**Hand-over: lift axis for a robot rental firm**

The customer rents out refurbished wafer-handling robots. They run two shifts, are crated and shipped between sites, and are repaired by the customer's own fitters. He needs a complete spare for the vertical axis: a ball screw linear actuator unit, 200 a year.

**What it must do**
- Lift 10 kg over 385 mm, between the robot's own limit stops, at 300 mm/s. The robot's axis data ask for 188 N at the nut, 565 N peak.
- Hold by itself when the supply drops, even at peak thrust. Whatever wears in doing so must be replaceable without opening the motor, and screw grease must stay off it.
- No free play at the carriage; position counts of 5 µm or finer.
- Run at once after a repair. The fitters cannot align motor and position feedback electrically.

**What it must fit**
- Robot frame: a face 53 mm from the screw's axis, three M5 screws in line with the axis, 16 mm apart, and two 4 mm dowels 52 mm apart about the same middle.
- A 626 bearing for the screw's far end, its middle 551.5 mm ahead of the middle M5 screw.
- Carriage: 31 mm bore, four M4 screws on a 40 mm circle. It guides the nut and keeps it from turning.
- Servo drive: 48 V, 4 A, 12 A peak; a switched 24 V, 0.5 A output; a 5 V input for differential A, B and index and three commutation signals.
- At most 670 mm long and 4 kg. The fixed end stays within 70 mm of the screw's axis, cable bends apart.
- Clean, dry air up to 40 °C.

**Money and shop**

Works cost up to 1,500 euros, with 5,000 euros for tooling in all. We are a turning and milling shop. We have no thread grinder and do not wind motors.

---

Stations below are millimetres from the housing's rear face.

**What the axis must carry**

1. **Load cases.** The payload weighs 98 N, inside the 188 N continuous thrust. The worst cases are 565 N at the nut, either way, and a supply failure at that thrust.

**Fitting motor, brake and feedback behind the stroke**

2. **The rotor sits on the screw itself.** Stroke, a 69 mm nut and 20 mm of margin need 474 mm of thread; with a 10 mm tip journal, 186 mm remain for the head.
   - A 60 mm motor beside the screw must clear the 50 mm nut flange. Its far side then lies 25 + 60 = 85 mm from the axis, against 70 allowed.
   - A framed servo in line, with brake, coupling and bearing block, needs roughly 180 mm. It uses nearly all the room and adds a coupling that can slip.
   - A frameless motor shares the screw's bearings. The head takes 124 mm and the unit 608 mm.

3. **A 16 mm screw with 18 mm lead.** At 300 mm/s it turns at 1,000 rpm. At 90% efficiency, 565 N needs 565 × 0.018 / (2π × 0.9) = 1.8 N m, and 188 N needs 0.6 N m. A 5 mm lead needs less torque, but makes 77 turns a stroke instead of 21, so balls and bearings age faster on a two-shift machine. With a 13.3 mm root and 509 mm between supports, the screw whirls at about 9,700 rpm. We have no thread grinder, so screw and preloaded nut are bought as a matched set with finished ends.

4. **Motor size.** The bought stator is 64 mm across with a 37 mm bore and a 22 mm stack. Rated torque asks for 0.6 / 0.0185 = 32 N at the bore, or 13 kPa over its surface; peak asks for 38 kPa. That is moderate for a magnet motor without a fan. Eight magnets sit on the flats of an octagonal steel ring, inside a 0.2 mm stainless tube.

**Taking 565 N into a side foot**

5. **Bearings.** A matched pair of 7001 angular contact bearings takes thrust both ways. A threaded ring clamps the outer rings. A locknut clamps the inner rings through rotor and sleeves against the shaft's 15 mm shoulder. The rear 608 floats on a wave washer, so the warm shaft can grow. The pair sits partly in a 13 mm nose that enters the brake, which saves length and centres the brake. The nose's 2 mm lip sees 565 / (π × 28 × 2) = 3.2 MPa in shear from thrust alone; the race ring's clamping force comes on top, and its tightening torque must be worked out.

6. **Foot screws.** Thrust acts 53 mm from the foot, a moment of 30 N m. Tipping about the foot's end, the outer M5 takes about 410 N. It has 12 mm of thread in aluminium.

7. **Aluminium housing.** It holds about 175 cm³ of metal, 0.47 kg in 6061-T6. Steel would add 0.9 kg and take the unit from 3.6 to 4.5 kg, over the limit. Round bar would have to be 110 mm across, with 0.66 kg cut away to leave the rib. A ribbed extrusion costs one die and saves that milling on every unit.

**Holding the load with the power off**

8. **A spring-applied friction brake.** The screw back-drives, so something must grip it. Four springs give 4 × 11.64 N/mm × 3.3 mm = 154 N. On two faces at a mean radius of 26.75 mm that holds 2.9 N m at a friction of 0.35, and 2.06 N m at 0.25. Peak thrust drives back 565 × 0.018 × 0.9 / 2π = 1.46 N m. The 12 W coil draws 12 / 24 = 0.5 A, all that the drive's output gives, so it must not fall below 48 Ω when cold; its pull, hot and 10% under voltage, is estimated at 230 N and is to be tested.

9. **The brake goes in front of the motor.** Behind it, every lining change would disturb the encoder. In front it lies near the greased screw, so a 50 mm shield turns with the hub and covers the plate's 30 mm opening. Shield, cover plate and disc all pass over the 16 mm screw.

10. **A fixed air gap.** Four spacers, ground in sets to suit armature and disc, set 0.2 mm. Adjusters would cost more and could be set wrongly on site. The price is that wear cannot be taken up, and that a spare disc must come with a matched armature and spacers.

**Repairs without electrical alignment**

11. **Angles fixed by form.** A pin keys the stator and a key the rotor. Flats on shaft and code disc set the encoder 20° before the key. A shaft shoulder sets the 1.4 mm read gap. A thousand lines give 4,000 counts a turn: 18 / 4,000 = 4.5 µm. The board carries no line driver, so the read head itself must give differential signals; its temperature is to be tested.

12. **Leads.** All three start on the fixed head, so none flexes. Gland, grommets and a clip take the pull.

**Making 200 a year**
- Housing: sawn from the extrusion, seats bored in one chucking, foot milled true to them.
- Rear cover, encoder cap and encoder hub: turned aluminium.
- Race ring, rotor ring, hub and shield: turned free-cutting steel. Sleeves: C45 with ends ground parallel.
- Magnet body: turned mild steel. Armature and cover plate: laser cut mild steel, ground flat.
- Spacers: turned stainless steel. Bump washer: turned acetal.
- Brake springs: coiled from spring steel wire. Encoder board: FR4, fitted with a bought read head and socket.
- Bobbin: printed in PA12 powder, since a mould would take most of the tooling money.
- Bought: screw set, wound stator, magnets, brake coil, friction disc, bearings, code disc and leads.

**Assembly**
1. Press in the stator pin; fit the bearing pair and tighten the race ring.
2. Bond in the stator, feed its lead out, fit gland and earth lug.
3. Pot the coil in the magnet body and bolt it on; add springs, spacers and armature.
4. Slide bump washer and hub with shield onto the screw from the tail; lock the hub; add cover plate and friction disc.
5. Pass the shaft through, then tighten the spacer screws, so the springs clamp a disc that its hub has centred.
6. From the rear: sleeve, key, rotor, sleeve, locknut at 10 N m, rear bearing, cover.
7. Fit board, code wheel, cap, lead clip and plugs.

For a new lining, support the carriage, take the unit out of the robot and turn the nut off over the tip onto a tube, while the brake holds the screw. Remove the shield, then the four spacer screws. They still hold 3 mm of thread when the springs are slack.

**Check against the brief**
- Stroke 385 mm: met, with 9 mm of thread left at the motor end, bump washer included, and 8 mm beyond the wiper at the tip.
- 10 kg, 300 mm/s, 188 N and 565 N: not shown. The motor's 0.6 and 1.8 N m reach them only at the assumed 90%. Its torque at 4 and 12 A and the drag of nut and bearings must be measured, and a longer stator taken if it falls short; continuous heating at 40 °C to be tested.
- Holding at peak thrust: met by calculation at the disc, down to a friction of 0.18. The grip of the hub's set screws, which carry the same torque, is still to be calculated; both to be tested.
- Lining change with the motor shut: met, with the unit out of the robot and a matched set of disc, armature and spacers. Grease kept off: to be tested.
- No free play: nut and front bearings are preloaded; to be tested. While only the brake holds, the disc's hexagon leaves about 0.08 mm at the carriage. That misses the brief: before release, the customer must accept this play while the motor is off, or the disc must give way to a dearer one that sits on its hub without play. The model still has the disc with this play.
- Counts: met, 4.5 µm.
- No electrical alignment: set by pin, key and flats; checked once at assembly. Their play counts fourfold with eight poles and must be summed before release.
- Frame, tip bearing and carriage: met, with the foot at 53 mm, screws 16 and dowels 52 mm apart, the tip's middle at 583 − 31.5 = 551.5 mm, a 31 mm nut and a 40 mm hole circle.
- Drive connections: supplies match; differential signals aren't shown. The read head's maker must confirm them, or the board needs a line driver.
- Length: met, 608 mm. Distance from the axis: met, 62.5 mm at the gland. The motor lead's bend reaches about 86 mm.
- Mass: met, 3.6 kg estimated.
- Two shifts and shipping: open. Life of screw, bearings and lining needs a sum for the customer's duty, and a crated unit a shock test.
- Works cost and tooling: not costed; quotes and shop hours must be added up first. Extrusion, laser-cut plates, printed bobbin, fixed gap and bought screw set serve them.

**Weak spots**
- The air gap grows with lining wear until the coil no longer releases the brake; then the disc must be changed.
- Nothing on the unit stops the nut at the tip; the robot's stops must.
- At the motor end the bump washer suits a slow overrun only. It is too stiff to catch 10 kg at full speed. The push on it, up to 565 + 98 = 663 N with the payload, rests on the grip of the hub's two M4 set screws, which is to be tested.

design.py (build123d, millimetres) builds the pieces and their assembly, and ends with product, the parts list, where each made piece names the folder of its shop programs. Its other words: bodies: what moves as one, the first standing still; joins: how the copies of a body hold; joints: a tree, each at 0 in the pose drawn; stops: copies that meet at the end of a range; couples: gears, screws, belts and cables; springs: their two ends; cables: drawn only; order: each copy with the way it comes from, and how far; show: about six seconds of the product at work; stands: false if it is held, hung or bolted down; mounted: what a wall, door or bench holds; part_of: the larger machine; in_place: wound, tied or threaded where it sits; yearly: how many are made in a year; spec: the ratings, loads, sizes and flows of such a product; drives: what moves each axis; tools: tool points with their payload; unit: two parts of one bought reducer or screw. Part 1 of 2:

FILE: design.py
"""Direct-drive ball screw lift actuator with spring-applied brake and encoder.

Every piece is built along its own z axis. A station (..._AT) is a distance along the screw from the housing's rear face.
"""
from math import acos, atan, cos, degrees, hypot, pi, radians, sin, sqrt, tan

from build123d import *


EDGE = 0.5  # lead-in and edge chamfer
BREAK = 0.3  # the same on small pieces
FIT = 0.02  # play of a locating fit, off the shaft
GLUE_GAP = 0.05
PITCH = {2: 0.4, 2.5: 0.45, 3: 0.5, 4: 0.7, 5: 0.8, 6: 1, 12: 1.5}
CLEAR = {2: 2.2, 2.5: 2.7, 3: 3.4, 4: 4.5}
POINT = 140  # drill point

# Housing; angles on the drive head count from the rib
HOUSING_D, HOUSING_L = 83, 63
RIB_W, RIB_TOP, RIB_ROOT_R, RIB_EDGE_R = 14, 53, 12, 2
RELIEF_ANGLE, RELIEF_CENTRE, RELIEF_R, RELIEF_L = 175, 50, 15, 13
FOOT_STOCK = 0.5  # the rib is the actuator's foot: its top is milled parallel to the bearing bore
MOUNT_M, MOUNT_DEPTH, MOUNTS, MOUNT_PITCH = 5, 12, 3, 16  # the host's screws in the foot; peak thrust pulls the outer one with 410 N
DOWEL_D, DOWEL_DEPTH, DOWEL_PITCH = 4, 8, 52  # H7 holes in the foot for the host's two ISO 2338 pins
COVER_D, COVER_T = 79, 6
STATOR_D, STATOR_BORE, STACK_L, STACK_AT = 64, 37, 22, 24
WINDING_ROOM_D, WALL_AT = 61, 52
RING_M, RING_PITCH, RING_L, RING_RELIEF = 32, 1, 6, 2
PAIR_BORE, PAIR_D, PAIR_W = 12, 28, 8  # angular contact bearings 7001
JOURNAL_D, PAIR_SEAT_D = PAIR_BORE - 0.01, PAIR_D + 0.01  # g5 and H7 at the middle of their bands: both rings slide on and are then clamped
SEAT_CORNER_R = 0.1  # the outer ring bears flat on the lip: a 7001 takes a corner of 0.15 at most at its narrow face
PAIR_AT = WALL_AT + RING_L
PAIR_END = PAIR_AT + 2 * PAIR_W
PILOT_D, PILOT_PLAY, LIP_D, LIP_T = 36, 0.1, 24, 2  # centres the brake
PILOT_END = PAIR_END + LIP_T
GLAND_M, GLAND_ANGLE, GLAND_AT, GLAND_PAD_D, GLAND_PAD_R = 12, 305, 15, 20, 40.2
CLIP_PAD_R, CLIP_PAD_FROM, CLIP_PAD_TO = 41, 27, 49  # a flat in line with the gland, for the stator pin and the lead clip
PIN_D, PIN_L, PIN_AT, PIN_NOTCH_DEPTH = 3, 10, 31, 1.3  # pressed in flush with the flat, it keys the stator
CLIP_AT, CLIP_W, CLIP_T, CLIP_REACH, CLIP_SCREW_DEPTH = 43, 8, 0.5, 7.5, 6
EARTH_R, EARTH_ANGLE, EARTH_AT, EARTH_DEPTH, EARTH_POCKET_W = 35, 265, 12, 6.2, 8  # the earth lug lies in a pocket of the wall
LUG_T, LUG_L, LUG_TURN = 0.8, 11, 135

# Rear cover
SPIGOT_L, BOSS_D, CAP_PILOT_L, COVER_BORE = 2, 30, 1.5, 16
TAIL_BORE, TAIL_D, TAIL_W, TAIL_AT = 8, 22, 7, 3  # bearing 608, on a k5 seat
TAIL_SEAT_D = TAIL_D + 0.02  # G7 at the middle of its band, so that the wave washer can move the outer ring
TAIL_END = TAIL_AT + TAIL_W
WAVE_D, WAVE_BORE, WAVE_T, WAVE_ROOM, WAVE_SQUEEZE, WAVES = 21.6, 18, 0.2, 1, 0.2, 3  # free it stands 2 high and presses with 13 N
COVER_SCREW_R, COVER_SCREW_ANGLE, COVER_SCREWS, COVER_SCREW_DEPTH = 35.5, 65, 4, 8.5
COVER_CBORE_D, COVER_CBORE_DEPTH = 6, 3.2

# Encoder cap
CAP_D, CAP_L, CAP_EDGE = 60, 20, 1
CAP_WALL = 2
CAP_BORE = CAP_D - 2 * CAP_WALL
EAR_T, EAR_W, EAR_ROOT_R, CAP_SCREW_R, CAP_SCREW_ANGLE, CAP_SCREWS = 2.5, 7.5, 5, 34, 115, 3
EXIT_ANGLE, EXIT_W, EXIT_AT = 285, 8, -7.6  # notch for the encoder lead
JACKET_SQUEEZE = 0.3  # by which the grommet and the clip grip that lead

# Encoder
BOARD_D, BOARD_T, BOARD_HOLE, BOARD_FLAT = 52, 1.6, 9, 20
BOARD_SCREW_R, BOARD_SCREW_ANGLE, BOARD_SCREWS, BOARD_SCREW_DEPTH = 22, 60, 3, 6.2
STANDOFF_D, STANDOFF_L = 5, 3
BOARD_AT = -CAP_PILOT_L - STANDOFF_L
TRACK_R, READER, READ_GAP = 11, (3, 5, 2), 1.4
SOCKET, SOCKET_R = (4.3, 14, 3), 16.5  # JST SH, 12 poles, side entry
DISC_D, DISC_BORE, DISC_T, DISC_FLAT = 26, 9, 0.5, 4  # the flat in the bore marks the zero of the commutation tracks
DISC_AT = BOARD_AT - BOARD_T - READER[2] - READ_GAP
WHEEL_PILOT_L, WHEEL_FLANGE_D, WHEEL_FLANGE_T, WHEEL_D, WHEEL_L, WHEEL_SCREW_Z = 1.5, 18, 1, 14, 7, 4
WHEEL_SCREW_L = 4

# Frameless motor
# Commutation is fixed by form: a pin keys the stator at a tooth of phase U, and the rotor key lies under a north pole.
# As that pole faces the tooth of U opposite the pin, the flats of stub and code disc face the read head, which lies opposite the encoder lead.
STUB_FLAT_ANGLE = EXIT_ANGLE - GLAND_ANGLE  # from the rotor key
SLOTS, TOOTH_W, YOKE_T, SHOE_T, SLOT_MOUTH, LINER_T = 12, 4.4, 3.5, 1.3, 2, 0.3
COIL_BUILD, END_TURN, STAR_RING_T = 2.6, 4, 2
ROTOR_AF, ROTOR_FLANGE_D, ROTOR_FLANGE_T = 29, 32, 4  # a flat for each magnet, and a flange that they stop on
POLES, MAGNET_W, MAGNET_T, BAND_T = 8, 11.8, 3.2, 0.2  # north and south outward by turns
MAGNET_EDGE_T, MAGNET_BEVEL = 1, 35  # bevelled shoulders keep the motor from cogging
ROTOR_L = STACK_L + ROTOR_FLANGE_T
KEY_W, KEY_L, KEY_SEAT, KEY_WAY = 4, 14, 2.5, 1.8  # parallel key DIN 6885 A
SLEEVE_D, REAR_SLEEVE_L = 17, 4
FRONT_SLEEVE_L = PAIR_AT - STACK_AT - ROTOR_L
LOCKNUT_PITCH, LOCKNUT_D, LOCKNUT_L, LOCKNUT_SLOT_W, LOCKNUT_SLOT_DEPTH = 1, 22, 5.4, 3, 2  # locks itself by a friction ring
LOCKNUT_AT = STACK_AT - REAR_SLEEVE_L - LOCKNUT_L
RING_SLOT_W, RING_SLOT_DEPTH = 4, 1.5

# Brake: the springs press with 154 N. It holds 2.9 N m at a friction of 0.35 and 2.1 N m at 0.25; payload and peak thrust drive back 0.25 and 1.5 N m.
# The coil pulls with 230 N when hot and 10% under its voltage.
MAGNET_BODY_L = 21.5
AIR_GAP = 0.2  # set by grinding the spacers to suit armature and friction disc
PLATE_D, ARMATURE_T, FRICTION_T, BRAKE_COVER_T = 82, 4.5, 4, 4.8
PLATE_BORE, FRICTION_D, LINING_BORE, LINING_STEP = 30, 62, 44, 0.4
POLE_STEP = 0.1  # the inner pole stands back, so that remanence holds the armature with under 20 N
POLE_AT = HOUSING_L + MAGNET_BODY_L
ARMATURE_AT = POLE_AT + AIR_GAP
FRICTION_AT = ARMATURE_AT + ARMATURE_T
BRAKE_COVER_AT = FRICTION_AT + FRICTION_T
SPACER_L = BRAKE_COVER_AT - POLE_AT
BRAKE_R, BRAKE_COUNT, BOLT_ANGLE, SPACER_ANGLE = 36.5, 4, 30, 7.5
BOLT_NOTCH_W, SPACER_D, SPACER_NOTCH_W, NOTCH_EDGE_R = 11, 5.5, 6.1, 0.6
BOLT_DEPTH, SPACER_SCREW_DEPTH, SPACER_BORE, SINK_D = 9.5, 7.5, 3.2, 6.8
SPRING_ANGLE, SPRING_D, SPRING_WIRE, SPRING_COILS, SPRING_FREE = 65, 6, 1, 7, 15.5
SPRING_POCKET_D, SPRING_POCKET_DEPTH = 6.4, 12
SPRING_L = SPRING_POCKET_DEPTH + AIR_GAP
COIL_IN_D, COIL_OUT_D, COIL_DEPTH = 46, 62, 15
BOBBIN_WALL, BOBBIN_PLAY, BOBBIN_L, BOBBIN_NOTCH_W = 1, 0.2, 14, 3
BRAKE_LEAD_ANGLE, BRAKE_LEAD_Z, BRAKE_LEAD_HOLE, GROMMET_SQUEEZE = 318, 11, 6, 0.4
SPLICE_W, SPLICE_END_R = 6, 36  # a slot from the pole face down to the lead's hole takes the coil's splices and their potting
SHIELD_D, SHIELD_T, SHIELD_AT = 50, 2, 102
SHIELD_HOLE = 16.4  # the shield comes off over the screw, and brake cover and friction disc after it
SHIELD_BORE, SHIELD_BOSS_D, SHIELD_BOSS_L, SHIELD_SCREW_Z, SHIELD_SCREW_L = 20, 28, 6, 4, 4
SHIELD_L, SHIELD_BOSS_AT = SHIELD_BOSS_L + SHIELD_T, SHIELD_AT - SHIELD_BOSS_L
HUB_AF, HUB_D, HUB_BORE, HUB_NOSE_D, HUB_NOSE_L, HUB_HEX_Z, HEX_LEAD, HUB_SCREW_Z = 24, 23.5, 15, 18, 3, 12.5, 1.5, 8
HUB_AT = PAIR_END + 0.5  # clear of the bearings, whose clamp and thrust go into the shaft's own shoulder
HUB_L, HUB_HEX_END = SHIELD_AT - HUB_AT, SHIELD_BOSS_AT - EDGE - HUB_AT
HUB_SCREW_ANGLES = (0, 90)
HEX_PLAY = 0.2

# Screw: bought with its nut as a matched, preloaded set; its maker hardens it, then grinds tracks and journals between the same centres
SCREW_D, LEAD, STARTS = 16, 18, 2
THREAD_AT, THREAD_END, THREAD_CHAMFER = SHIELD_AT + SHIELD_T, 578, 2.5
TIP_D, TIP_L, TIP_CHAMFER = 6, 10, 1  # journal for a 626 bearing in the host
SPANNER_AF, SPANNER_L = 13, 9
STUB_D, STUB_AT, STUB_FLAT_R, STUB_FLAT_L, NECK_D = 6, -17, 2.5, 6, 7.8
STUB_END = DISC_AT - DISC_T + WHEEL_PILOT_L  # the encoder hub stops on this shoulder, which sets the read gap
HUB_FLAT_L, HUB_FLAT_DEPTH = 8, 0.75
UNDERCUT_D, UNDERCUT_L = 10.5, 2
UNDERCUT_END = STACK_AT - REAR_SLEEVE_L + UNDERCUT_L
CENTRE_D = 2.5  # 60 degree centre holes
BALL_D, BALL_R = 3, 8.2  # ball and pitch radius
SPACER_BALL_D = BALL_D - 0.04  # every other ball is smaller, so that the preloaded ones do not rub on each other
GROOVE_R, CONTACT, FLANK = 1.62, 45, 30  # gothic arch: each loaded ball bears on both flanks of both tracks, without play

# Nut
NUT_AT, NUT_L, NUT_D, FLANGE_D, FLANGE_T, FLANGE_EDGE = 298, 69, 31, 50, 15, 1
PORT_FLAT, PORT_M, PLUG_D, PLUG_T = 23.8, 6, 8.5, 1
PORT_DEPTH, PLUG_L, GREASE_WAY_D = 7.5, 6, 2  # takes a grease nipple DIN 71412 M6
FLANGE_HOLES, FLANGE_PCD, FLANGE_HOLE_ANGLE = 4, 40, 45
FLANGE_CBORE_D, FLANGE_CBORE_DEPTH = 7.5, 4.5  # sinks the carriage's ISO 4762 M4 heads, so that the bump washer bears first
WIPER_D, WIPER_T = 28, 3
NUT_BORE, WIPER_RECESS_D, WIPER_RECESS = 17, 28.2, WIPER_T  # the wiper lies flush with the flange
WIPER_BORE, WIPER_LIP_D, WIPER_LIP_W = 16.3, 14.4, 2
WIPER_CBORE_D, WIPER_CBORE_DEPTH, WIPER_SCREW_L = 4, 2, 12
BUMPER_D, BUMPER_BORE, BUMPER_T, BUMPER_AT = 27, 16.2, 3, 264

# Ball return: the balls leave the groove along its tangent and turn into a bore in the nut's wall
RETURN_R, RETURN_ANGLE, CHANNEL_D, BEND_R, TURNS, BALLS = 12.1, 50, 3.2, 3, 3, 68
RETURN_BORE_D = CHANNEL_D + 0.1
LEAD_ANGLE = atan(LEAD / (2 * pi * BALL_R))
TANGENT = Vector(0, cos(LEAD_ANGLE), sin(LEAD_ANGLE))
LIFT_ANGLE = degrees(acos(BALL_R / RETURN_R))
LIFT_L = sqrt(RETURN_R**2 - BALL_R**2)
BEND_Y = LIFT_L - BEND_R
BEND_Z = BEND_Y * tan(LEAD_ANGLE) - BEND_R / cos(LEAD_ANGLE)
LOADED_L = LEAD * (TURNS - LIFT_ANGLE / 180)
CIRCUIT_Z = (WIPER_RECESS + NUT_L) / 2
DEFLECTOR_H = (NUT_L - WIPER_RECESS - LOADED_L) / 2
POCKET_R, POCKET_BACK, POCKET_ANGLE, POCKET_CORNER_R, POCKET_PLAY = 14.5, 2.5, 84, 1.6, 0.12
DEFLECTOR_BORE, DEFLECTOR_SCREW_R, DEFLECTOR_SCREW_ANGLE, DEFLECTOR_SCREW_DEPTH, DRAFT = 16.5, 11.4, 68, 4.3, 0.6
TONGUE_R, TONGUE_FROM, TONGUE_TO = 1.3, 26, 58
CORE_R, CORE_W, CORE_FROM, CORE_TO, CORE_DEPTH, CORE_PIN_D, CORE_PIN_DEPTH = 11.6, 3, 3, 47, 2.4, 2.4, 5.5

AXIS_Z = HOUSING_D / 2
HEAD_ROLL, SCREW_ROLL, NUT_ROLL = 30, 138, 111
STROKE = (-185, 200)
MOTOR_LEAD_D, PHASE_CORE_D, BRAKE_LEAD_D, ENCODER_LEAD_D = 6, 1.6, 3.5, 4.5
MOTOR_TORQUE, MOTOR_PEAK, EFFICIENCY, TOP_SPEED, PAYLOAD = 0.6, 1.8, 0.9, 300, 10


def polar(r, angle):
    return r * cos(radians(angle)), r * sin(radians(angle))


def spaced(first, count):
    return [first + 360 * k / count for k in range(count)]


def radial(r, angle, z):
    """A place at radius r whose z axis points outward."""
    return Rot(0, 0, angle) * Pos(r, 0, z) * Rot(0, 90, 0)


def contour(*corners):
    """(diameter, z) along a turned face; a third number chamfers that corner."""
    points = []
    for k, (d, z, *size) in enumerate(corners):
        for nd, nz, *_ in (corners[k - 1], corners[k + 1]) if size else ():
            share = size[0] / hypot((nd - d) / 2, nz - z)
            points.append((d + (nd - d) * share, z + (nz - z) * share))
        if not size:
            points.append((d, z))
    return points


def half_section(*contours):
    """The sketch to revolve about z, from contours that follow each other round it."""
    points = [(d / 2, 0, z) for part in contours for d, z in part]
    return Face(Wire.make_polygon([p for p, before in zip(points, points[-1:] + points) if p != before]))


def bush(outside, bore, length, edge=BREAK):
    """Outer and inner contour of a plain ring with its four edges chamfered."""
    middle = (outside + bore) / 2
    return (contour((middle, 0), (outside, 0, edge), (outside, length, edge), (middle, length)),
            contour((middle, length), (bore, length, edge), (bore, 0, edge), (middle, 0)))


def tap_drill(m):
    return round(m - PITCH[m], 2)


def drilled_depth(m, depth):
    """How deep the core hole under a blind thread has its full diameter."""
    return depth + 2 * PITCH[m]


def point_length(d):
    return d / 2 / tan(radians(POINT / 2))


class SteppedHole(BasePartObject):
    """A blind hole down the local z axis, with the rest of its core hole and the drill's point under it."""

    def __init__(self, d, depth, core, floor):
        section = half_section([(0, 0), (d, 0), (d, -depth), (core, -depth), (core, -floor), (0, -floor - point_length(core))])
        super().__init__(Solid.revolve(section, 360, Axis.Z), mode=Mode.SUBTRACT)


class TappedHole(SteppedHole):
    """A blind metric thread."""

    def __init__(self, m, depth):
        super().__init__(m, depth, tap_drill(m), drilled_depth(m, depth))


class Bore(BasePartObject):
    """A plain hole down the local z axis."""

    def __init__(self, d, depth):
        super().__init__(Solid.make_cylinder(d / 2, depth, Plane.XY.offset(-depth)), mode=Mode.SUBTRACT)


def helix_turns(section, z, angle, start, end):
    """One-turn sweeps of a section that lies at angle 0, for both starts of a thread that passes angle at z, in two lots that don't touch."""
    turn = Solid.sweep(section, Edge.make_helix(LEAD, LEAD, BALL_R), is_frenet=True)
    first = (z - LEAD * angle / 360 - start) % (LEAD / STARTS) + start - LEAD - LEAD / STARTS
    places = [Pos(0, 0, first + k * LEAD / STARTS) for k in range(int((end - first) * STARTS / LEAD) + 2)]
    return [[turn.moved(place) for k, place in enumerate(places) if k // STARTS % 2 == lot] for lot in (0, 1)]


# ---------------------------------------------------------------- housing, rear cover, cap

def housing_outline():
    with BuildSketch() as outline:
        Circle(HOUSING_D / 2)
        Rectangle(RIB_TOP + FOOT_STOCK, RIB_W, align=(Align.MIN, Align.CENTER))
        fillet(outline.vertices().filter_by(lambda v: 0 < v.X < HOUSING_D / 2), RIB_ROOT_R)
        fillet(outline.vertices().group_by(Axis.X)[-1], RIB_EDGE_R)
    return outline.sketch


SEAT_AT = PAIR_AT + EDGE  # the race ring bears on the bearings, not on this step
HOUSING_INSIDE = contour(
    (HOUSING_D, 0), (COVER_D, 0, BREAK), (COVER_D, COVER_T), (STATOR_D, COVER_T, EDGE), (STATOR_D, STACK_AT + STACK_L),
    (WINDING_ROOM_D, STACK_AT + STACK_L), (WINDING_ROOM_D, WALL_AT), (RING_M, WALL_AT, BREAK), (RING_M, SEAT_AT), (PAIR_SEAT_D, SEAT_AT, EDGE),
    (PAIR_SEAT_D, PAIR_END), (LIP_D, PAIR_END), (LIP_D, PILOT_END))[1:]
HOUSING_PILOT = contour((LIP_D, PILOT_END), (PILOT_D - PILOT_PLAY, PILOT_END, EDGE), (PILOT_D - PILOT_PLAY, HOUSING_L))
MOUNT_STATIONS = [HOUSING_L / 2 + MOUNT_PITCH * (k - (MOUNTS - 1) / 2) for k in range(MOUNTS)]
DOWEL_STATIONS = [(HOUSING_L + side * DOWEL_PITCH) / 2 for side in (-1, 1)]
REAM_STOCK, REAM_ROOM = 0.2, 1
EARTH_SEAT = Rot(0, 0, EARTH_ANGLE) * Pos(EARTH_R, 0, EARTH_AT) * Rot(0, 0, LUG_TURN) * Rot(180, 0, 0)  # x along the lug, z toward the rear


def earth_pocket():
    with BuildSketch(Plane(EARTH_SEAT)) as pocket:
        SlotCenterPoint((LUG_L / 2, 0), (0, 0), EARTH_POCKET_W)
    return pocket.sketch


def make_housing():
    with BuildPart() as housing:
        extrude(housing_outline(), HOUSING_L)
        chamfer(housing.edges().filter_by(Axis.Z, reverse=True), BREAK)
        revolve(half_section(HOUSING_PILOT, [(LIP_D, HOUSING_L)]), Axis.Z)
        revolve(half_section([(0, 0)], HOUSING_INSIDE, [(0, PILOT_END)]), Axis.Z, mode=Mode.SUBTRACT)
        fillet(housing.edges().filter_by_position(Axis.Z, PAIR_END - EDGE, PAIR_END + EDGE).filter_by(GeomType.CIRCLE).sort_by(SortBy.RADIUS)[-1], SEAT_CORNER_R)
        with Locations((*polar(RELIEF_CENTRE, RELIEF_ANGLE), RELIEF_L)):
            Bore(2 * RELIEF_R, RELIEF_L)
        split(bisect_by=Plane.YZ.offset(RIB_TOP), keep=Keep.BOTTOM)
        with Locations(*[radial(RIB_TOP, 0, z) for z in MOUNT_STATIONS]):
            TappedHole(MOUNT_M, MOUNT_DEPTH)
        with Locations(*[radial(RIB_TOP, 0, z) for z in DOWEL_STATIONS]):
            SteppedHole(DOWEL_D, DOWEL_DEPTH, DOWEL_D - REAM_STOCK, DOWEL_DEPTH + REAM_ROOM)
        extrude(earth_pocket(), EARTH_AT, mode=Mode.SUBTRACT)
        with Locations(EARTH_SEAT):
            TappedHole(3, EARTH_DEPTH)
        with Locations(*[Pos(*polar(COVER_SCREW_R, a), COVER_T) * Rot(180, 0, 0) for a in spaced(COVER_SCREW_ANGLE, COVER_SCREWS)]):
            TappedHole(3, COVER_SCREW_DEPTH)
        with Locations(Plane.XY.offset(HOUSING_L)), PolarLocations(BRAKE_R, BRAKE_COUNT, BOLT_ANGLE):
            TappedHole(4, BOLT_DEPTH)
        with Locations(radial(HOUSING_D / 2, GLAND_ANGLE, GLAND_AT)):
            Bore(GLAND_PAD_D, HOUSING_D / 2 - GLAND_PAD_R)
            Bore(GLAND_M, (HOUSING_D - STATOR_BORE) / 2)
        with Locations(radial(CLIP_PAD_R, GLAND_ANGLE, CLIP_PAD_TO)):
            Box(CLIP_PAD_TO - CLIP_PAD_FROM, GLAND_PAD_D, 1, align=(Align.MIN, Align.CENTER, Align.MIN), mode=Mode.SUBTRACT)
        with Locations(radial(CLIP_PAD_R, GLAND_ANGLE, PIN_AT)):
            Bore(PIN_D, PIN_L)
        with Locations(radial(CLIP_PAD_R, GLAND_ANGLE, CLIP_AT)):
            TappedHole(3, CLIP_SCREW_DEPTH)
    return housing.part


COVER_FRONT = contour(
    (TAIL_SEAT_D, TAIL_END), (BOSS_D, TAIL_END, BREAK), (BOSS_D, COVER_T + SPIGOT_L), (STATOR_D - FIT, COVER_T + SPIGOT_L, EDGE),
    (STATOR_D - FIT, COVER_T), (COVER_D - 0.2, COVER_T, EDGE), (COVER_D - 0.2, 0))
COVER_BACK = contour((COVER_D - 0.2, 0), (CAP_BORE - 0.1, 0), (CAP_BORE - 0.1, -CAP_PILOT_L, EDGE), (COVER_BORE, -CAP_PILOT_L))
COVER_INSIDE = contour((BOSS_D, TAIL_END), (TAIL_SEAT_D, TAIL_END, EDGE), (TAIL_SEAT_D, TAIL_AT - WAVE_ROOM), (COVER_BORE, TAIL_AT - WAVE_ROOM), (COVER_BORE, -CAP_PILOT_L))[1:]
STANDOFF_ANGLES = spaced(EXIT_ANGLE + BOARD_SCREW_ANGLE, BOARD_SCREWS)


def make_rear_cover():
    with BuildPart() as cover:
        revolve(half_section(COVER_FRONT[1:], COVER_BACK, COVER_INSIDE[::-1]), Axis.Z)
        with Locations((*polar(RELIEF_CENTRE, RELIEF_ANGLE), COVER_T)):
            Bore(2 * RELIEF_R, COVER_T)
        with Locations(*[Pos(*polar(COVER_SCREW_R, a)) * Rot(180, 0, 0) for a in spaced(COVER_SCREW_ANGLE, COVER_SCREWS)]):
            Bore(CLEAR[3], COVER_T)
            Bore(COVER_CBORE_D, COVER_CBORE_DEPTH)
        with Locations(Plane.XY.offset(COVER_T)), PolarLocations(CAP_SCREW_R, CAP_SCREWS, CAP_SCREW_ANGLE):
            Bore(3, COVER_T)  # M3 through
        with Locations(*[Pos(*polar(BOARD_SCREW_R, a), -CAP_PILOT_L) * Rot(180, 0, 0) for a in STANDOFF_ANGLES]):
            TappedHole(2.5, BOARD_SCREW_DEPTH)
    return cover.part


CAP_OUTSIDE = contour((0, -CAP_L), (CAP_D, -CAP_L, CAP_EDGE), (CAP_D, -EAR_T))
CAP_INSIDE = contour((CAP_D, 0), (CAP_BORE, 0, BREAK), (CAP_BORE, CAP_WALL - CAP_L), (0, CAP_WALL - CAP_L))[1:]


def cap_foot():
    with BuildSketch() as foot:
        Circle(CAP_D / 2)
        with PolarLocations(CAP_SCREW_R / 2, CAP_SCREWS, CAP_SCREW_ANGLE):
            SlotCenterToCenter(CAP_SCREW_R, EAR_W)
        fillet(foot.vertices().filter_by(lambda v: abs(hypot(v.X, v.Y) - CAP_D / 2) < 0.01 and abs(v.Y) > 0.01), EAR_ROOT_R)
    return foot.sketch


def make_encoder_cap():
    with BuildPart() as cap:
        extrude(cap_foot(), -EAR_T)
        revolve(half_section(CAP_OUTSIDE, [(0, -EAR_T)]), Axis.Z)
        revolve(half_section([(0, 0)], CAP_INSIDE), Axis.Z, mode=Mode.SUBTRACT)
        with PolarLocations(CAP_SCREW_R, CAP_SCREWS, CAP_SCREW_ANGLE):
            Bore(CLEAR[3], EAR_T)
        with BuildSketch(Plane(radial(CAP_D / 2, EXIT_ANGLE, 0))):
            SlotCenterToCenter(-2 * EXIT_AT, EXIT_W)
        extrude(amount=-2 * CAP_WALL, mode=Mode.SUBTRACT)
    return cap.part


RING_OUTSIDE, RING_INSIDE = bush(RING_M, LIP_D, RING_L, EDGE)


def make_race_ring():
    with BuildPart() as ring:
        revolve(half_section(RING_OUTSIDE, RING_INSIDE), Axis.Z)
        with BuildSketch():  # slots for the pin spanner
            Rectangle(RING_M, RING_SLOT_W)
            Rectangle(RING_SLOT_W, RING_M)
        extrude(amount=RING_SLOT_DEPTH, mode=Mode.SUBTRACT)
    return ring.part


# ---------------------------------------------------------------- screw and what turns with it

TIP_END = THREAD_END + TIP_L
CENTRE_DEPTH = CENTRE_D / 2 / tan(radians(30))
SHAFT_TAIL = contour(
    (CENTRE_D, STUB_AT), (STUB_D - FIT, STUB_AT, EDGE), (STUB_D - FIT, STUB_END), (NECK_D, STUB_END), (NECK_D, TAIL_AT - 1), (TAIL_BORE, TAIL_AT - EDGE),
    (TAIL_BORE, TAIL_END), (PAIR_BORE, TAIL_END, 0.8), (PAIR_BORE, UNDERCUT_END - UNDERCUT_L), (UNDERCUT_D, UNDERCUT_END - UNDERCUT_L), (UNDERCUT_D, UNDERCUT_END),
    (PAIR_BORE - FIT, UNDERCUT_END), (PAIR_BORE - FIT, PAIR_AT - EDGE), (JOURNAL_D, PAIR_AT), (JOURNAL_D, PAIR_END),
    (HUB_BORE - FIT, PAIR_END, 0.2), (HUB_BORE - FIT, SHIELD_AT))
SHAFT_TIP = contour((SCREW_D, THREAD_AT), (SCREW_D, THREAD_END, THREAD_CHAMFER), (TIP_D, THREAD_END), (TIP_D, TIP_END, TIP_CHAMFER), (CENTRE_D, TIP_END))[1:]
GROOVE_PHASE = NUT_AT + CIRCUIT_Z, NUT_ROLL + RETURN_ANGLE - SCREW_ROLL  # a station and the angle of a groove there
KEY_AT, HUB_FLAT_AT = STACK_AT + ROTOR_L / 2, HUB_AT + HUB_SCREW_Z
HUB_FLAT_R = HUB_BORE / 2 - HUB_FLAT_DEPTH


def groove_section(side):
    """The gothic arch, square to the track, with flared flanks; side is -1 in the screw and 1 in the nut."""
    back, aside = polar(GROOVE_R - BALL_D / 2, CONTACT)
    apex = sqrt(GROOVE_R**2 - aside**2) - back
    deep, wide = GROOVE_R * sin(radians(FLANK)) - back, GROOVE_R * cos(radians(FLANK)) - aside
    mouth = wide + deep * tan(radians(FLANK))
    with BuildSketch(Plane((BALL_R, 0, 0), x_dir=(side, 0, 0), z_dir=TANGENT)) as section:
        with BuildLine():
            ThreePointArc((apex, 0), polar(BALL_D / 2, CONTACT), (deep, wide))
            Polyline((deep, wide), (0, mouth), (0, -mouth), (deep, -wide))
            ThreePointArc((deep, -wide), polar(BALL_D / 2, -CONTACT), (apex, 0))
        make_face()
    return section.sketch.face()


def make_screw_shaft():
    with BuildPart() as shaft:
        revolve(half_section([(0, SHIELD_AT), (SCREW_D, SHIELD_AT)], SHAFT_TIP, [(0, TIP_END - CENTRE_DEPTH)]), Axis.Z)
        for turns in helix_turns(groove_section(-1), *GROOVE_PHASE, SHIELD_AT, THREAD_END):
            add(turns, mode=Mode.SUBTRACT, clean=False)
        revolve(half_section([(0, STUB_AT + CENTRE_DEPTH)], SHAFT_TAIL, [(0, SHIELD_AT)]), Axis.Z)  # the tracks end at the collar without a run-out
        with Locations(radial(STUB_FLAT_R, STUB_FLAT_ANGLE, STUB_AT)):
            Box(2 * STUB_FLAT_L, STUB_D, STUB_D, align=(Align.CENTER, Align.CENTER, Align.MIN), mode=Mode.SUBTRACT)
        with Locations(*[radial(SPANNER_AF / 2, a, THREAD_AT + SPANNER_L / 2) for a in (0, 180)]):
            Box(SPANNER_L, SCREW_D, SCREW_D, align=(Align.CENTER, Align.CENTER, Align.MIN), mode=Mode.SUBTRACT)
        with Locations(*[radial(HUB_FLAT_R, a, HUB_FLAT_AT) for a in HUB_SCREW_ANGLES]):
            Box(HUB_FLAT_L, SCREW_D, SCREW_D, align=(Align.CENTER, Align.CENTER, Align.MIN), mode=Mode.SUBTRACT)
        with BuildSketch(Plane(radial(PAIR_BORE / 2, 0, KEY_AT))):
            SlotOverall(KEY_L, KEY_W)
        extrude(amount=-KEY_SEAT, mode=Mode.SUBTRACT)
    return shaft.part


def make_sleeve(length):
    with BuildPart() as sleeve:
        revolve(half_section(*bush(SLEEVE_D, PAIR_BORE, length)), Axis.Z)
    return sleeve.part


def make_front_sleeve():
    return make_sleeve(FRONT_SLEEVE_L)


def make_rear_sleeve():
    return make_sleeve(REAR_SLEEVE_L)


def rotor_outline():
    with BuildSketch() as outline:
        RegularPolygon(ROTOR_AF / 2, POLES, major_radius=False, rotation=180 / POLES)
    return outline.sketch


def make_rotor_ring():
    with BuildPart() as rotor:
        revolve(half_section(*bush(ROTOR_FLANGE_D, PAIR_BORE, ROTOR_L)), Axis.Z)
        with BuildSketch():
            Circle(ROTOR_FLANGE_D)
            add(rotor_outline(), mode=Mode.SUBTRACT)
        extrude(amount=STACK_L, mode=Mode.SUBTRACT)
        Box(PAIR_BORE / 2 + KEY_WAY, KEY_W, ROTOR_L, align=(Align.MIN, Align.CENTER, Align.MIN), mode=Mode.SUBTRACT)
    return rotor.part


HUB_CORNERS = HUB_AF / cos(radians(30))
HUB_REAR = [(HUB_NOSE_D, 0), (HUB_D, HUB_NOSE_L), (HUB_D, HUB_HEX_Z), (HUB_CORNERS + 1, HUB_HEX_Z + HEX_LEAD)]  # two cones lead the friction disc on
HUB_FRONT = contour(
    (HUB_CORNERS + 1, HUB_HEX_END - HEX_LEAD), (HUB_D, HUB_HEX_END), (SHIELD_BORE - FIT, HUB_HEX_END), (SHIELD_BORE - FIT, HUB_L, EDGE), (HUB_BORE, HUB_L))[:-1]
HUB_INSIDE = contour((HUB_D, HUB_L), (HUB_BORE, HUB_L, 0.2), (HUB_BORE, 0, BREAK), (HUB_D, 0))[1:-1]


def make_brake_hub():
    with BuildPart() as hub:
        with BuildSketch():
            RegularPolygon(HUB_CORNERS / 2, 6)
        extrude(amount=HUB_L)
        revolve(half_section(HUB_REAR, HUB_FRONT, HUB_INSIDE), Axis.Z, mode=Mode.INTERSECT)
        with Locations(*[radial(HUB_D / 2, a, HUB_SCREW_Z) for a in HUB_SCREW_ANGLES]):
            Bore(4, HUB_D / 2)  # M4 through
    return hub.part


SHIELD_OUTSIDE = contour(
    (SHIELD_BORE, 0), (SHIELD_BOSS_D, 0, EDGE), (SHIELD_BOSS_D, SHIELD_BOSS_L), (SHIELD_D, SHIELD_BOSS_L, BREAK), (SHIELD_D, SHIELD_L, BREAK), (SHIELD_BORE, SHIELD_L))[1:-1]
SHIELD_INSIDE = contour((SHIELD_HOLE, SHIELD_L), (SHIELD_HOLE, SHIELD_BOSS_L), (SHIELD_BORE, SHIELD_BOSS_L), (SHIELD_BORE, 0, EDGE), (SHIELD_D, 0))[:-1]


def make_shield():
    with BuildPart() as shield:
        revolve(half_section(SHIELD_OUTSIDE, SHIELD_INSIDE), Axis.Z)
        with Locations(radial(SHIELD_BOSS_D / 2, 0, SHIELD_SCREW_Z)):
            Bore(3, SHIELD_BOSS_D / 2)  # M3 through
    return shield.part


WHEEL_OUTSIDE = contour(
    (STUB_D, -WHEEL_PILOT_L), (DISC_BORE - FIT, -WHEEL_PILOT_L, BREAK), (DISC_BORE - FIT, 0), (WHEEL_FLANGE_D, 0), (WHEEL_FLANGE_D, WHEEL_FLANGE_T),
    (WHEEL_D, WHEEL_FLANGE_T), (WHEEL_D, WHEEL_L, BREAK), (STUB_D, WHEEL_L))
WHEEL_INSIDE = contour((WHEEL_D, WHEEL_L), (STUB_D, WHEEL_L, BREAK), (STUB_D, -WHEEL_PILOT_L, BREAK), (DISC_BORE, -WHEEL_PILOT_L))[1:-1]


def make_encoder_hub():
    with BuildPart() as hub:
        revolve(half_section(WHEEL_OUTSIDE[1:-1], WHEEL_INSIDE), Axis.Z)
        with Locations(radial(WHEEL_D / 2, 0, WHEEL_SCREW_Z)):
            Bore(3, WHEEL_D / 2)  # M3 through
        with Locations((DISC_FLAT - FIT / 2, 0, 0)):
            Box(DISC_BORE, DISC_BORE, WHEEL_PILOT_L, align=(Align.MIN, Align.CENTER, Align.MAX), mode=Mode.SUBTRACT)
    return hub.part


def make_encoder_board():
    with BuildPart() as board:
        with BuildSketch():
            Circle(BOARD_D / 2)
            split(bisect_by=Plane.YZ.offset(BOARD_FLAT), keep=Keep.BOTTOM)
            Circle(BOARD_HOLE / 2, mode=Mode.SUBTRACT)
            with PolarLocations(BOARD_SCREW_R, BOARD_SCREWS, BOARD_SCREW_ANGLE):
                Circle(CLEAR[2.5] / 2, mode=Mode.SUBTRACT)
        extrude(amount=BOARD_T)
    return board.part


# ---------------------------------------------------------------- brake

SPLICE_CENTRES = (COIL_IN_D + COIL_OUT_D) / 4, SPLICE_END_R - SPLICE_W / 2


def splice_slot():
    with BuildSketch(Plane.XY.offset(MAGNET_BODY_L)) as slot:
        SlotArc(Edge.make_line(*(polar(r, BRAKE_LEAD_ANGLE) for r in SPLICE_CENTRES)), SPLICE_W)
    return slot.sketch


def make_magnet_body():
    with BuildPart() as body:
        revolve(half_section(*bush(HOUSING_D, PILOT_D, MAGNET_BODY_L)), Axis.Z)
        pole_face = Plane.XY.offset(MAGNET_BODY_L)
        with BuildSketch(pole_face):
            Circle(COIL_OUT_D / 2)
            Circle(COIL_IN_D / 2, mode=Mode.SUBTRACT)
        extrude(amount=-COIL_DEPTH, mode=Mode.SUBTRACT)
        extrude(splice_slot(), -COIL_DEPTH, mode=Mode.SUBTRACT)
        with Locations(pole_face):
            Bore(COIL_OUT_D - 1, POLE_STEP)
            with PolarLocations(BRAKE_R, BRAKE_COUNT, BOLT_ANGLE):
                Bore(CLEAR[4], MAGNET_BODY_L)
            with PolarLocations(BRAKE_R, BRAKE_COUNT, SPACER_ANGLE):
                TappedHole(3, SPACER_SCREW_DEPTH)
            with PolarLocations(BRAKE_R, BRAKE_COUNT, SPRING_ANGLE):
                Bore(SPRING_POCKET_D, SPRING_POCKET_DEPTH)
        with Locations(radial(HOUSING_D / 2, BRAKE_LEAD_ANGLE, BRAKE_LEAD_Z)):
            Bore(BRAKE_LEAD_HOLE, (HOUSING_D - COIL_OUT_D) / 2 + 1)
    return body.part


def brake_plate(*notches):
    """A disc with open notches on the brake's bolt circle: (width, first angle) for each kind."""
    with BuildSketch() as plate:
        Circle(PLATE_D / 2)
        for width, angle in notches:
            with PolarLocations(BRAKE_R + width / 2, BRAKE_COUNT, angle):
                SlotCenterToCenter(width, width, mode=Mode.SUBTRACT)
        fillet(plate.vertices().filter_by(lambda v: hypot(v.X, v.Y) > PLATE_D / 2 - 0.01 and abs(v.Y) > 0.01), NOTCH_EDGE_R)
        Circle(PLATE_BORE / 2, mode=Mode.SUBTRACT)
    return plate.sketch


def make_armature():
    with BuildPart() as armature:
        extrude(brake_plate((BOLT_NOTCH_W, BOLT_ANGLE), (SPACER_NOTCH_W, SPACER_ANGLE)), ARMATURE_T)
    return armature.part


def make_brake_cover():
    with BuildPart() as cover:
        extrude(brake_plate((BOLT_NOTCH_W, BOLT_ANGLE)), BRAKE_COVER_T)
        with Locations(Plane.XY.offset(BRAKE_COVER_T)), PolarLocations(BRAKE_R, BRAKE_COUNT, SPACER_ANGLE):
            CounterSinkHole(CLEAR[3] / 2, SINK_D / 2, BRAKE_COVER_T, 90)
    return cover.part


def make_friction_disc():
    face = [(HUB_D - 1, LINING_STEP), (LINING_BORE - 2 * LINING_STEP, LINING_STEP), (LINING_BORE, 0), (FRICTION_D, 0)]
    with BuildPart() as disc:
        revolve(half_section(face, [(d, FRICTION_T - z) for d, z in reversed(face)]), Axis.Z)
        with BuildSketch():
            RegularPolygon((HUB_AF + HEX_PLAY) / 2, 6, major_radius=False)
        extrude(amount=FRICTION_T, mode=Mode.SUBTRACT)
        chamfer(disc.edges().filter_by(GeomType.LINE).filter_by(lambda e: e.length > HUB_AF / 2), EDGE)
    return disc.part


def make_brake_spacer():
    with BuildPart() as spacer:
        Cylinder(SPACER_D / 2, SPACER_L, align=(Align.CENTER, Align.CENTER, Align.MIN))
        Hole(SPACER_BORE / 2)
    return spacer.part


def make_brake_spring():
    with BuildPart() as spring:
        with BuildSketch():
            Circle(SPRING_D / 2)
            Circle(SPRING_D / 2 - SPRING_WIRE, mode=Mode.SUBTRACT)
        extrude(amount=SPRING_L)
    return spring.part


BOBBIN_BORE, BOBBIN_D = COIL_IN_D + 2 * BOBBIN_PLAY, COIL_OUT_D - 2 * BOBBIN_PLAY
BOBBIN_CORE = BOBBIN_BORE + 2 * BOBBIN_WALL


def make_bobbin():
    with BuildPart() as bobbin:
        revolve(half_section([(BOBBIN_BORE, 0), (BOBBIN_D, 0), (BOBBIN_D, BOBBIN_WALL), (BOBBIN_CORE, BOBBIN_WALL), (BOBBIN_CORE, BOBBIN_L - BOBBIN_WALL),
                              (BOBBIN_D, BOBBIN_L - BOBBIN_WALL), (BOBBIN_D, BOBBIN_L), (BOBBIN_BORE, BOBBIN_L)]), Axis.Z)
        with Locations((BOBBIN_CORE / 2 + BOBBIN_WALL, 0, 0)):  # way for the inner end of the wire
            Box(BOBBIN_D, BOBBIN_NOTCH_W, BOBBIN_WALL, align=(Align.MIN, Align.CENTER, Align.MIN), mode=Mode.SUBTRACT)
    return bobbin.part


# ---------------------------------------------------------------- nut

NUT_OUTSIDE = contour((WIPER_RECESS_D, 0), (FLANGE_D, 0, FLANGE_EDGE), (FLANGE_D, FLANGE_T, FLANGE_EDGE), (NUT_D - FIT, FLANGE_T), (NUT_D - FIT, NUT_L, BREAK), (NUT_BORE, NUT_L))
NUT_INSIDE = contour((FLANGE_D, 0), (WIPER_RECESS_D, 0, EDGE), (WIPER_RECESS_D, WIPER_RECESS), (NUT_BORE, WIPER_RECESS), (NUT_BORE, NUT_L))[1:]
CIRCUITS = [Pos(0, 0, CIRCUIT_Z) * Rot(0, 0, a) for a in spaced(RETURN_ANGLE, STARTS)]  # x points at the return bore
LIFT_OFF = Pos(0, 0, LOADED_L / 2) * Rot(0, 0, -LIFT_ANGLE)  # on the pocket's floor; x points at the ball that leaves the groove
FAR_SEATS = [circuit * LIFT_OFF for circuit in CIRCUITS]
NEAR_SEATS = [circuit * Rot(180, 0, 0) * LIFT_OFF for circuit in CIRCUITS]
BEND_START = Vector(BALL_R, BEND_Y - BEND_R * sin(LEAD_ANGLE), BEND_Z + BEND_R * cos(LEAD_ANGLE))


def return_path(back=0.0):
    """The balls' way from the groove to the return bore, starting so far before they lift off."""
    return Wire([Edge.make_line(Vector(BALL_R, 0, 0) - TANGENT * back, BEND_START), Edge.make_tangent_arc(BEND_START, TANGENT, (BALL_R, LIFT_L, BEND_Z))])


def pocket_outline(bore, play=0.0):
    with BuildSketch() as outline:
        Circle(POCKET_R - play)
        Circle(bore / 2, mode=Mode.SUBTRACT)
        split(bisect_by=Plane.XZ.offset(POCKET_BACK - play), keep=Keep.BOTTOM)
        split(bisect_by=Plane.XZ.rotated((0, 0, POCKET_ANGLE)).offset(play))
        fillet(outline.vertices().filter_by(lambda v: hypot(v.X, v.Y) > POCKET_R - 1 and abs(v.Y) > 0.01), POCKET_CORNER_R)
    return outline.sketch


def make_ball_nut():
    with BuildPart() as recess:  # deflector pocket with the lower half of the ball's way
        path = return_path()
        sweep(Face(Wire.make_circle(CHANNEL_D / 2, Plane(path @ 0, z_dir=TANGENT))), path)
        with Locations(path @ 0):
            Sphere(CHANNEL_D / 2, rotation=(degrees(LEAD_ANGLE) + 90, 0, 0))
        extrude(pocket_outline(NUT_BORE - 4), DEFLECTOR_H + WIPER_RECESS)
    with BuildPart() as nut:
        revolve(half_section(NUT_OUTSIDE[1:], NUT_INSIDE[::-1]), Axis.Z)
        for turns in helix_turns(groove_section(1), CIRCUIT_Z, RETURN_ANGLE, WIPER_RECESS, NUT_L):
            add(turns, mode=Mode.SUBTRACT, clean=False)
        with Locations(*FAR_SEATS, *NEAR_SEATS):
            add(recess.part, mode=Mode.SUBTRACT)
            with Locations(polar(DEFLECTOR_SCREW_R, DEFLECTOR_SCREW_ANGLE)):
                TappedHole(2, DEFLECTOR_SCREW_DEPTH)
        with Locations(Plane.XY.offset(NUT_L)):
            with PolarLocations(RETURN_R, STARTS, RETURN_ANGLE):
                Bore(RETURN_BORE_D, NUT_L)
            with PolarLocations(FLANGE_PCD / 2, FLANGE_HOLES, FLANGE_HOLE_ANGLE):
                Bore(CLEAR[4], NUT_L)
        with Locations(Plane.XY.offset(FLANGE_CBORE_DEPTH)), PolarLocations(FLANGE_PCD / 2, FLANGE_HOLES, FLANGE_HOLE_ANGLE):
            Bore(FLANGE_CBORE_D, FLANGE_CBORE_DEPTH)
        with Locations(radial(PORT_FLAT, 0, FLANGE_T / 2)):
            Box(FLANGE_D, FLANGE_D, FLANGE_T, align=(Align.CENTER, Align.CENTER, Align.MIN), mode=Mode.SUBTRACT)
            TappedHole(PORT_M, PORT_DEPTH)
            Bore(GREASE_WAY_D, PORT_FLAT)
    return nut.part


def deflector_channel():
    """The upper half of the ball's way, open toward the pocket's floor."""
    path = return_path(2 * POCKET_BACK)
    with BuildPart() as channel:
        with BuildSketch(Plane(path @ 0, x_dir=(-1, 0, 0), z_dir=TANGENT)) as section:
            Circle(CHANNEL_D / 2)
            Rectangle(CHANNEL_D, BEND_R - 0.1, align=(Align.CENTER, Align.MAX))
        sweep(path=path)
    return channel.part


TONGUE_MIDDLE = (TONGUE_FROM + TONGUE_TO) / 2
TONGUE_PLANE = Plane(Rot(0, 0, TONGUE_MIDDLE) * Pos(BALL_R, 0, LEAD * TONGUE_MIDDLE / 360) * Rot(degrees(LEAD_ANGLE), 0, 0))  # the groove lies in it


def tongue_footprint(r):
    return Face(Wire.make_polygon([(0, 0), *(polar(r, a) for a in (TONGUE_FROM, TONGUE_MIDDLE, TONGUE_TO))]))


def make_deflector():
    curve_r = BALL_R / cos(LEAD_ANGLE) ** 2
    with BuildPart() as tongue:  # it reaches into the screw's groove and lifts the balls out
        with Locations(TONGUE_PLANE.location * Pos(-curve_r, 0, 0) * Rot(0, 0, 180)):
            Torus(curve_r, TONGUE_R)
        extrude(tongue_footprint(POCKET_R), DEFLECTOR_H, both=True, mode=Mode.INTERSECT)
    with BuildPart() as deflector:
        extrude(pocket_outline(DEFLECTOR_BORE, POCKET_PLAY), DEFLECTOR_H, taper=DRAFT)
        add(tongue.part)
        add(deflector_channel(), mode=Mode.SUBTRACT)
        with BuildSketch(Plane.XY.offset(DEFLECTOR_H)):
            SlotArc(Edge.make_circle(CORE_R, start_angle=CORE_FROM, end_angle=CORE_TO), CORE_W)
        extrude(amount=-CORE_DEPTH, mode=Mode.SUBTRACT)
        with Locations((*polar(CORE_R, CORE_FROM), DEFLECTOR_H)):
            Bore(CORE_PIN_D, CORE_PIN_DEPTH)
        with Locations((*polar(DEFLECTOR_SCREW_R, DEFLECTOR_SCREW_ANGLE), DEFLECTOR_H)):
            Bore(CLEAR[2], DEFLECTOR_H)
    return deflector.part


WIPER_OUTSIDE = contour((WIPER_D, 0), (WIPER_D, WIPER_T, BREAK), (WIPER_LIP_D, WIPER_T))
WIPER_PHASE = LEAD / STARTS / 2 - DEFLECTOR_H, 0  # where the screw's land passes
LAND_W = LEAD / STARTS - WIPER_LIP_W  # between the lips' crests

def make_wiper():
    flank = tan(radians(FLANK))
    depth = (WIPER_BORE - WIPER_LIP_D) / 2
    land = half_section([(WIPER_LIP_D - 1, -LAND_W / 2 - flank / 2), (WIPER_BORE, -LAND_W / 2 + flank * depth),
                         (WIPER_BORE, LAND_W / 2 - flank * depth), (WIPER_LIP_D - 1, LAND_W / 2 + flank / 2)])
    with BuildPart() as wiper:
        revolve(half_section(WIPER_OUTSIDE, [(WIPER_LIP_D, 0)]), Axis.Z)
        for turns in helix_turns(land, *WIPER_PHASE, 0, WIPER_T):
            add(turns, mode=Mode.SUBTRACT, clean=False)
        with Locations(Plane.XY.offset(WIPER_T)), PolarLocations(DEFLECTOR_SCREW_R, STARTS, DEFLECTOR_SCREW_ANGLE):
            CounterBoreHole(CLEAR[2] / 2, WIPER_CBORE_D / 2, WIPER_CBORE_DEPTH, WIPER_T)
    return wiper.part


def make_bump_washer():
    with BuildPart() as washer:
        revolve(half_section(*bush(BUMPER_D, BUMPER_BORE, BUMPER_T, EDGE)), Axis.Z)
    return washer.part


def ball_centres():
    """Where the balls of both circuits lie: in the groove, in the deflectors and in the return bore."""
    path, spots = return_path(), []
    groove = LOADED_L / 2 / sin(LEAD_ANGLE)
    half = groove + path.length + LOADED_L / 2 + BEND_Z
    for k in range(BALLS):
        run = (k - BALLS // 2) * 2 * half / BALLS
        past, rise = abs(run) - groove, abs(run) * sin(LEAD_ANGLE)
        if past < 0:
            spot = Vector(*polar(BALL_R, 180 + 360 * rise / LEAD), rise)
        elif past < path.length:
            spot = (LIFT_OFF * Pos(path @ (past / path.length))).position
        else:
            spot = Vector(RETURN_R, 0, half - abs(run))
        spots.append(Rot(180 * (run < 0), 0, 0) * Pos(spot))
    return [circuit * spot for circuit in CIRCUITS for spot in spots]


# ---------------------------------------------------------------- bought parts

def make_ring(outside, bore, length):
    with BuildPart() as ring:
        with BuildSketch():
            Circle(outside / 2)
            Circle(bore / 2, mode=Mode.SUBTRACT)
        extrude(amount=length)
    return ring.part


def make_bearing(bore, outside, width):
    inner_d, land_d = bore + 0.32 * (outside - bore), bore + 0.7 * (outside - bore)
    row_r, ball_r = (bore + outside) / 4, 0.14 * (outside - bore)
    with BuildPart() as inner:
        revolve(half_section(*bush(inner_d, bore, width, 0.2)), Axis.Z)
        with Locations((0, 0, width / 2)):
            Torus(row_r, ball_r + 0.05, mode=Mode.SUBTRACT)
    with BuildPart() as outer:
        revolve(half_section(contour((land_d, 0), (outside, 0, BREAK), (outside, width, BREAK), (land_d, width)),
                             [(land_d, width - BREAK), (inner_d + 0.2, width - BREAK), (inner_d + 0.2, BREAK), (land_d, BREAK)]), Axis.Z)
        with Locations((0, 0, width / 2)):
            Torus(row_r, ball_r)
    return inner.part, outer.part


def make_socket_screw(m, length, head, key):
    """head: (diameter, z) from the shank outward and up; the hexagon socket is in the top face."""
    top = head[-1][1]
    with BuildPart() as screw:
        revolve(half_section(contour((0, -length), (m, -length, 0.12 * m), head[0]), head[1:], [(0, top)]), Axis.Z)
        with BuildSketch(Plane.XY.offset(top)):
            RegularPolygon(key / 2, 6, major_radius=False)
        extrude(amount=-0.5 * m, mode=Mode.SUBTRACT)
    return screw.part


def make_cap_screw(m, length):
    d, key = {2: (3.8, 1.5), 3: (5.5, 2.5), 4: (7, 3)}[m]
    return make_socket_screw(m, length, [(m, 0), (d, 0), (d, 0.9 * m), (d - 0.17 * m, m)], key)


def make_sunk_screw(m, length):
    return make_socket_screw(m, length, [(m, -0.62 * m), (2.24 * m, 0)], 2)


def make_set_screw(m, length):
    return make_socket_screw(m, length, [(m, 0)], m / 2)


def make_pan_screw(m, length):
    d, h = {2.5: (5, 2.1), 3: (5.6, 2.4)}[m]
    with BuildPart() as screw:
        revolve(half_section(contour((0, -length), (m, -length, 0.12 * m), (m, 0)), [(d, 0), (d, h), (0, h)]), Axis.Z)
        fillet(screw.edges().group_by(Axis.Z)[-1], h / 2)
        with BuildSketch(Plane.XY.offset(h)):
            Rectangle(m, m / 4)
            Rectangle(m / 4, m)
        extrude(amount=-0.55 * h, mode=Mode.SUBTRACT)
    return screw.part


def make_ball(d):
    with BuildPart() as ball:
        Sphere(d / 2)
    return ball.part


def make_stator_pin():
    with BuildPart() as pin:
        Cylinder(PIN_D / 2, PIN_L, align=(Align.CENTER, Align.CENTER, Align.MIN))
        chamfer(pin.edges().filter_by(GeomType.CIRCLE), BREAK)
    return pin.part


def make_key():
    with BuildPart() as key:
        with BuildSketch():
            SlotOverall(KEY_L, KEY_W)
        extrude(amount=KEY_W)
    return key.part


def make_locknut():
    with BuildPart() as nut:
        revolve(half_section(*bush(LOCKNUT_D, PAIR_BORE, LOCKNUT_L)), Axis.Z)
        with PolarLocations(LOCKNUT_D / 2, 4, 45):
            Box(2 * LOCKNUT_SLOT_DEPTH, LOCKNUT_SLOT_W, 2 * LOCKNUT_L, mode=Mode.SUBTRACT)
    return nut.part


def make_wave_washer():
    rise = (WAVE_ROOM + WAVE_SQUEEZE - WAVE_T) / 2
    rims = [Edge.make_spline([(*polar(d / 2, a), rise * (1 + cos(radians(WAVES * a))) - WAVE_SQUEEZE / 2) for a in spaced(0, 12 * WAVES)], periodic=True) for d in (WAVE_BORE, WAVE_D)]
    with BuildPart() as washer:
        add(Solid.extrude(Face.make_surface_from_curves(*rims), (0, 0, WAVE_T)))
    return washer.part


SLOT_IN_R, SLOT_OUT_R = STATOR_BORE / 2 + SHOE_T, STATOR_D / 2 - YOKE_T
COIL_FROM, COIL_TO = SLOT_IN_R + LINER_T, SLOT_OUT_R - 1


def make_stator_core():
    with BuildPart() as core:
        with BuildSketch():
            Circle((STATOR_D - GLUE_GAP) / 2)
            Circle(SLOT_OUT_R, mode=Mode.SUBTRACT)
            Circle(SLOT_IN_R)
            with PolarLocations(SLOT_IN_R - 1, SLOTS):
                Rectangle(SLOT_OUT_R - SLOT_IN_R + 2, TOOTH_W, align=(Align.MIN, Align.CENTER))
            with PolarLocations(SLOT_IN_R, SLOTS, 180 / SLOTS):
                Rectangle(4 * SHOE_T, SLOT_MOUTH, mode=Mode.SUBTRACT)
            Circle(STATOR_BORE / 2, mode=Mode.SUBTRACT)
            with Locations((STATOR_D / 2, 0)):  # notch for the stator pin, behind a tooth
                Rectangle(2 * PIN_NOTCH_DEPTH, PIN_D + GLUE_GAP, mode=Mode.SUBTRACT)
        extrude(amount=STACK_L)
    return core.part


def make_slot_liner():
    with BuildPart() as liner:
        with BuildSketch(Plane(radial(COIL_FROM, 0, STACK_L / 2))):
            Rectangle(STACK_L + 2 * LINER_T, TOOTH_W + 2 * LINER_T)
            Rectangle(STACK_L, TOOTH_W, mode=Mode.SUBTRACT)
        extrude(amount=COIL_TO - COIL_FROM)
    return liner.part


def make_stator_winding():
    with BuildPart() as winding:
        with BuildSketch(*[Plane(radial(COIL_FROM, a, STACK_L / 2)) for a in spaced(0, SLOTS)]):
            RectangleRounded(STACK_L + 2 * END_TURN, TOOTH_W + 2 * (LINER_T + COIL_BUILD), END_TURN)
            Rectangle(STACK_L + 2 * LINER_T, TOOTH_W + 2 * LINER_T, mode=Mode.SUBTRACT)
        extrude(amount=COIL_TO - COIL_FROM)
        with BuildSketch(Plane.XY.offset(1 - END_TURN)):  # laced phase connections
            Circle(COIL_TO - 1)
            Circle(COIL_FROM + 1, mode=Mode.SUBTRACT)
        extrude(amount=-1 - STAR_RING_T)
    return winding.part


MAGNET_SEAT = (ROTOR_AF + GLUE_GAP) / 2
MAGNET_D = 2 * (MAGNET_SEAT + MAGNET_T)


def make_magnet():
    """Flat underneath and round on top, between two bevels; the rear end is chamfered to lead the sleeve on."""
    shoulder, side = MAGNET_SEAT + MAGNET_EDGE_T, MAGNET_W / 2
    with BuildPart() as magnet:
        revolve(half_section(contour((0, 0), (MAGNET_D, 0, EDGE), (MAGNET_D, STACK_L), (0, STACK_L))), Axis.Z)
        with BuildSketch():
            Polygon((MAGNET_SEAT, -side), (shoulder, -side), (shoulder + side * tan(radians(MAGNET_BEVEL)), 0), (shoulder, side), (MAGNET_SEAT, side), align=None)
        extrude(amount=STACK_L, mode=Mode.INTERSECT)
    return magnet.part


def make_code_disc():
    with BuildPart() as disc:
        with BuildSketch():
            Circle(DISC_D / 2)
            Circle(DISC_BORE / 2, mode=Mode.SUBTRACT)
            with Locations((DISC_FLAT, 0)):
                Rectangle(DISC_BORE / 2, DISC_BORE, align=(Align.MIN, Align.CENTER))
        extrude(amount=DISC_T)
    return disc.part


def make_gland():
    with BuildPart() as gland:
        revolve(half_section([(8, -8), (GLAND_M, -8), (GLAND_M, 7), (15, 7), (15, 18), (12, 22), (MOTOR_LEAD_D, 22), (MOTOR_LEAD_D, 14), (8, 14)]), Axis.Z)
        for z, height in ((0, 3.5), (5.5, 10.5)):
            with BuildSketch(Plane.XY.offset(z)):
                RegularPolygon(7.5, 6, major_radius=False)
                Circle(5, mode=Mode.SUBTRACT)
            extrude(amount=height)
    return gland.part


def make_brake_grommet():
    stem, length = BRAKE_LEAD_HOLE + GROMMET_SQUEEZE, HOUSING_D / 2 - SPLICE_END_R
    with BuildPart() as grommet:
        revolve(half_section(contour((BRAKE_LEAD_D, -length), (stem, -length, EDGE), (stem, 0)), [(9, 0), (9, 2), (6, 2), (5, 7), (BRAKE_LEAD_D, 7)]), Axis.Z)
    return grommet.part


GRIP_D = ENCODER_LEAD_D - JACKET_SQUEEZE
CLIP_HEIGHT = GRIP_D / 2 + CLIP_T


def make_encoder_grommet():
    """Slides into the cap's notch; x points away from the rear cover, z along the lead."""
    wall = CAP_D / 2 - sqrt((CAP_BORE / 2) ** 2 - (EXIT_W / 2 + 1.5) ** 2)
    with BuildPart() as grommet:
        with BuildSketch():
            Circle(EXIT_W / 2)
            Rectangle(-EXIT_AT, EXIT_W, align=(Align.MAX, Align.CENTER))
        extrude(amount=-CAP_WALL)
        revolve(half_section([(0, -wall - 1), (EXIT_W + 3, -wall - 1), (EXIT_W + 3, -wall), (EXIT_W, -wall), (EXIT_W, 0), (EXIT_W + 3, 0), (EXIT_W + 3, 1.5), (6.5, 4), (0, 4)]), Axis.Z)
        Hole(GRIP_D / 2)
    return grommet.part
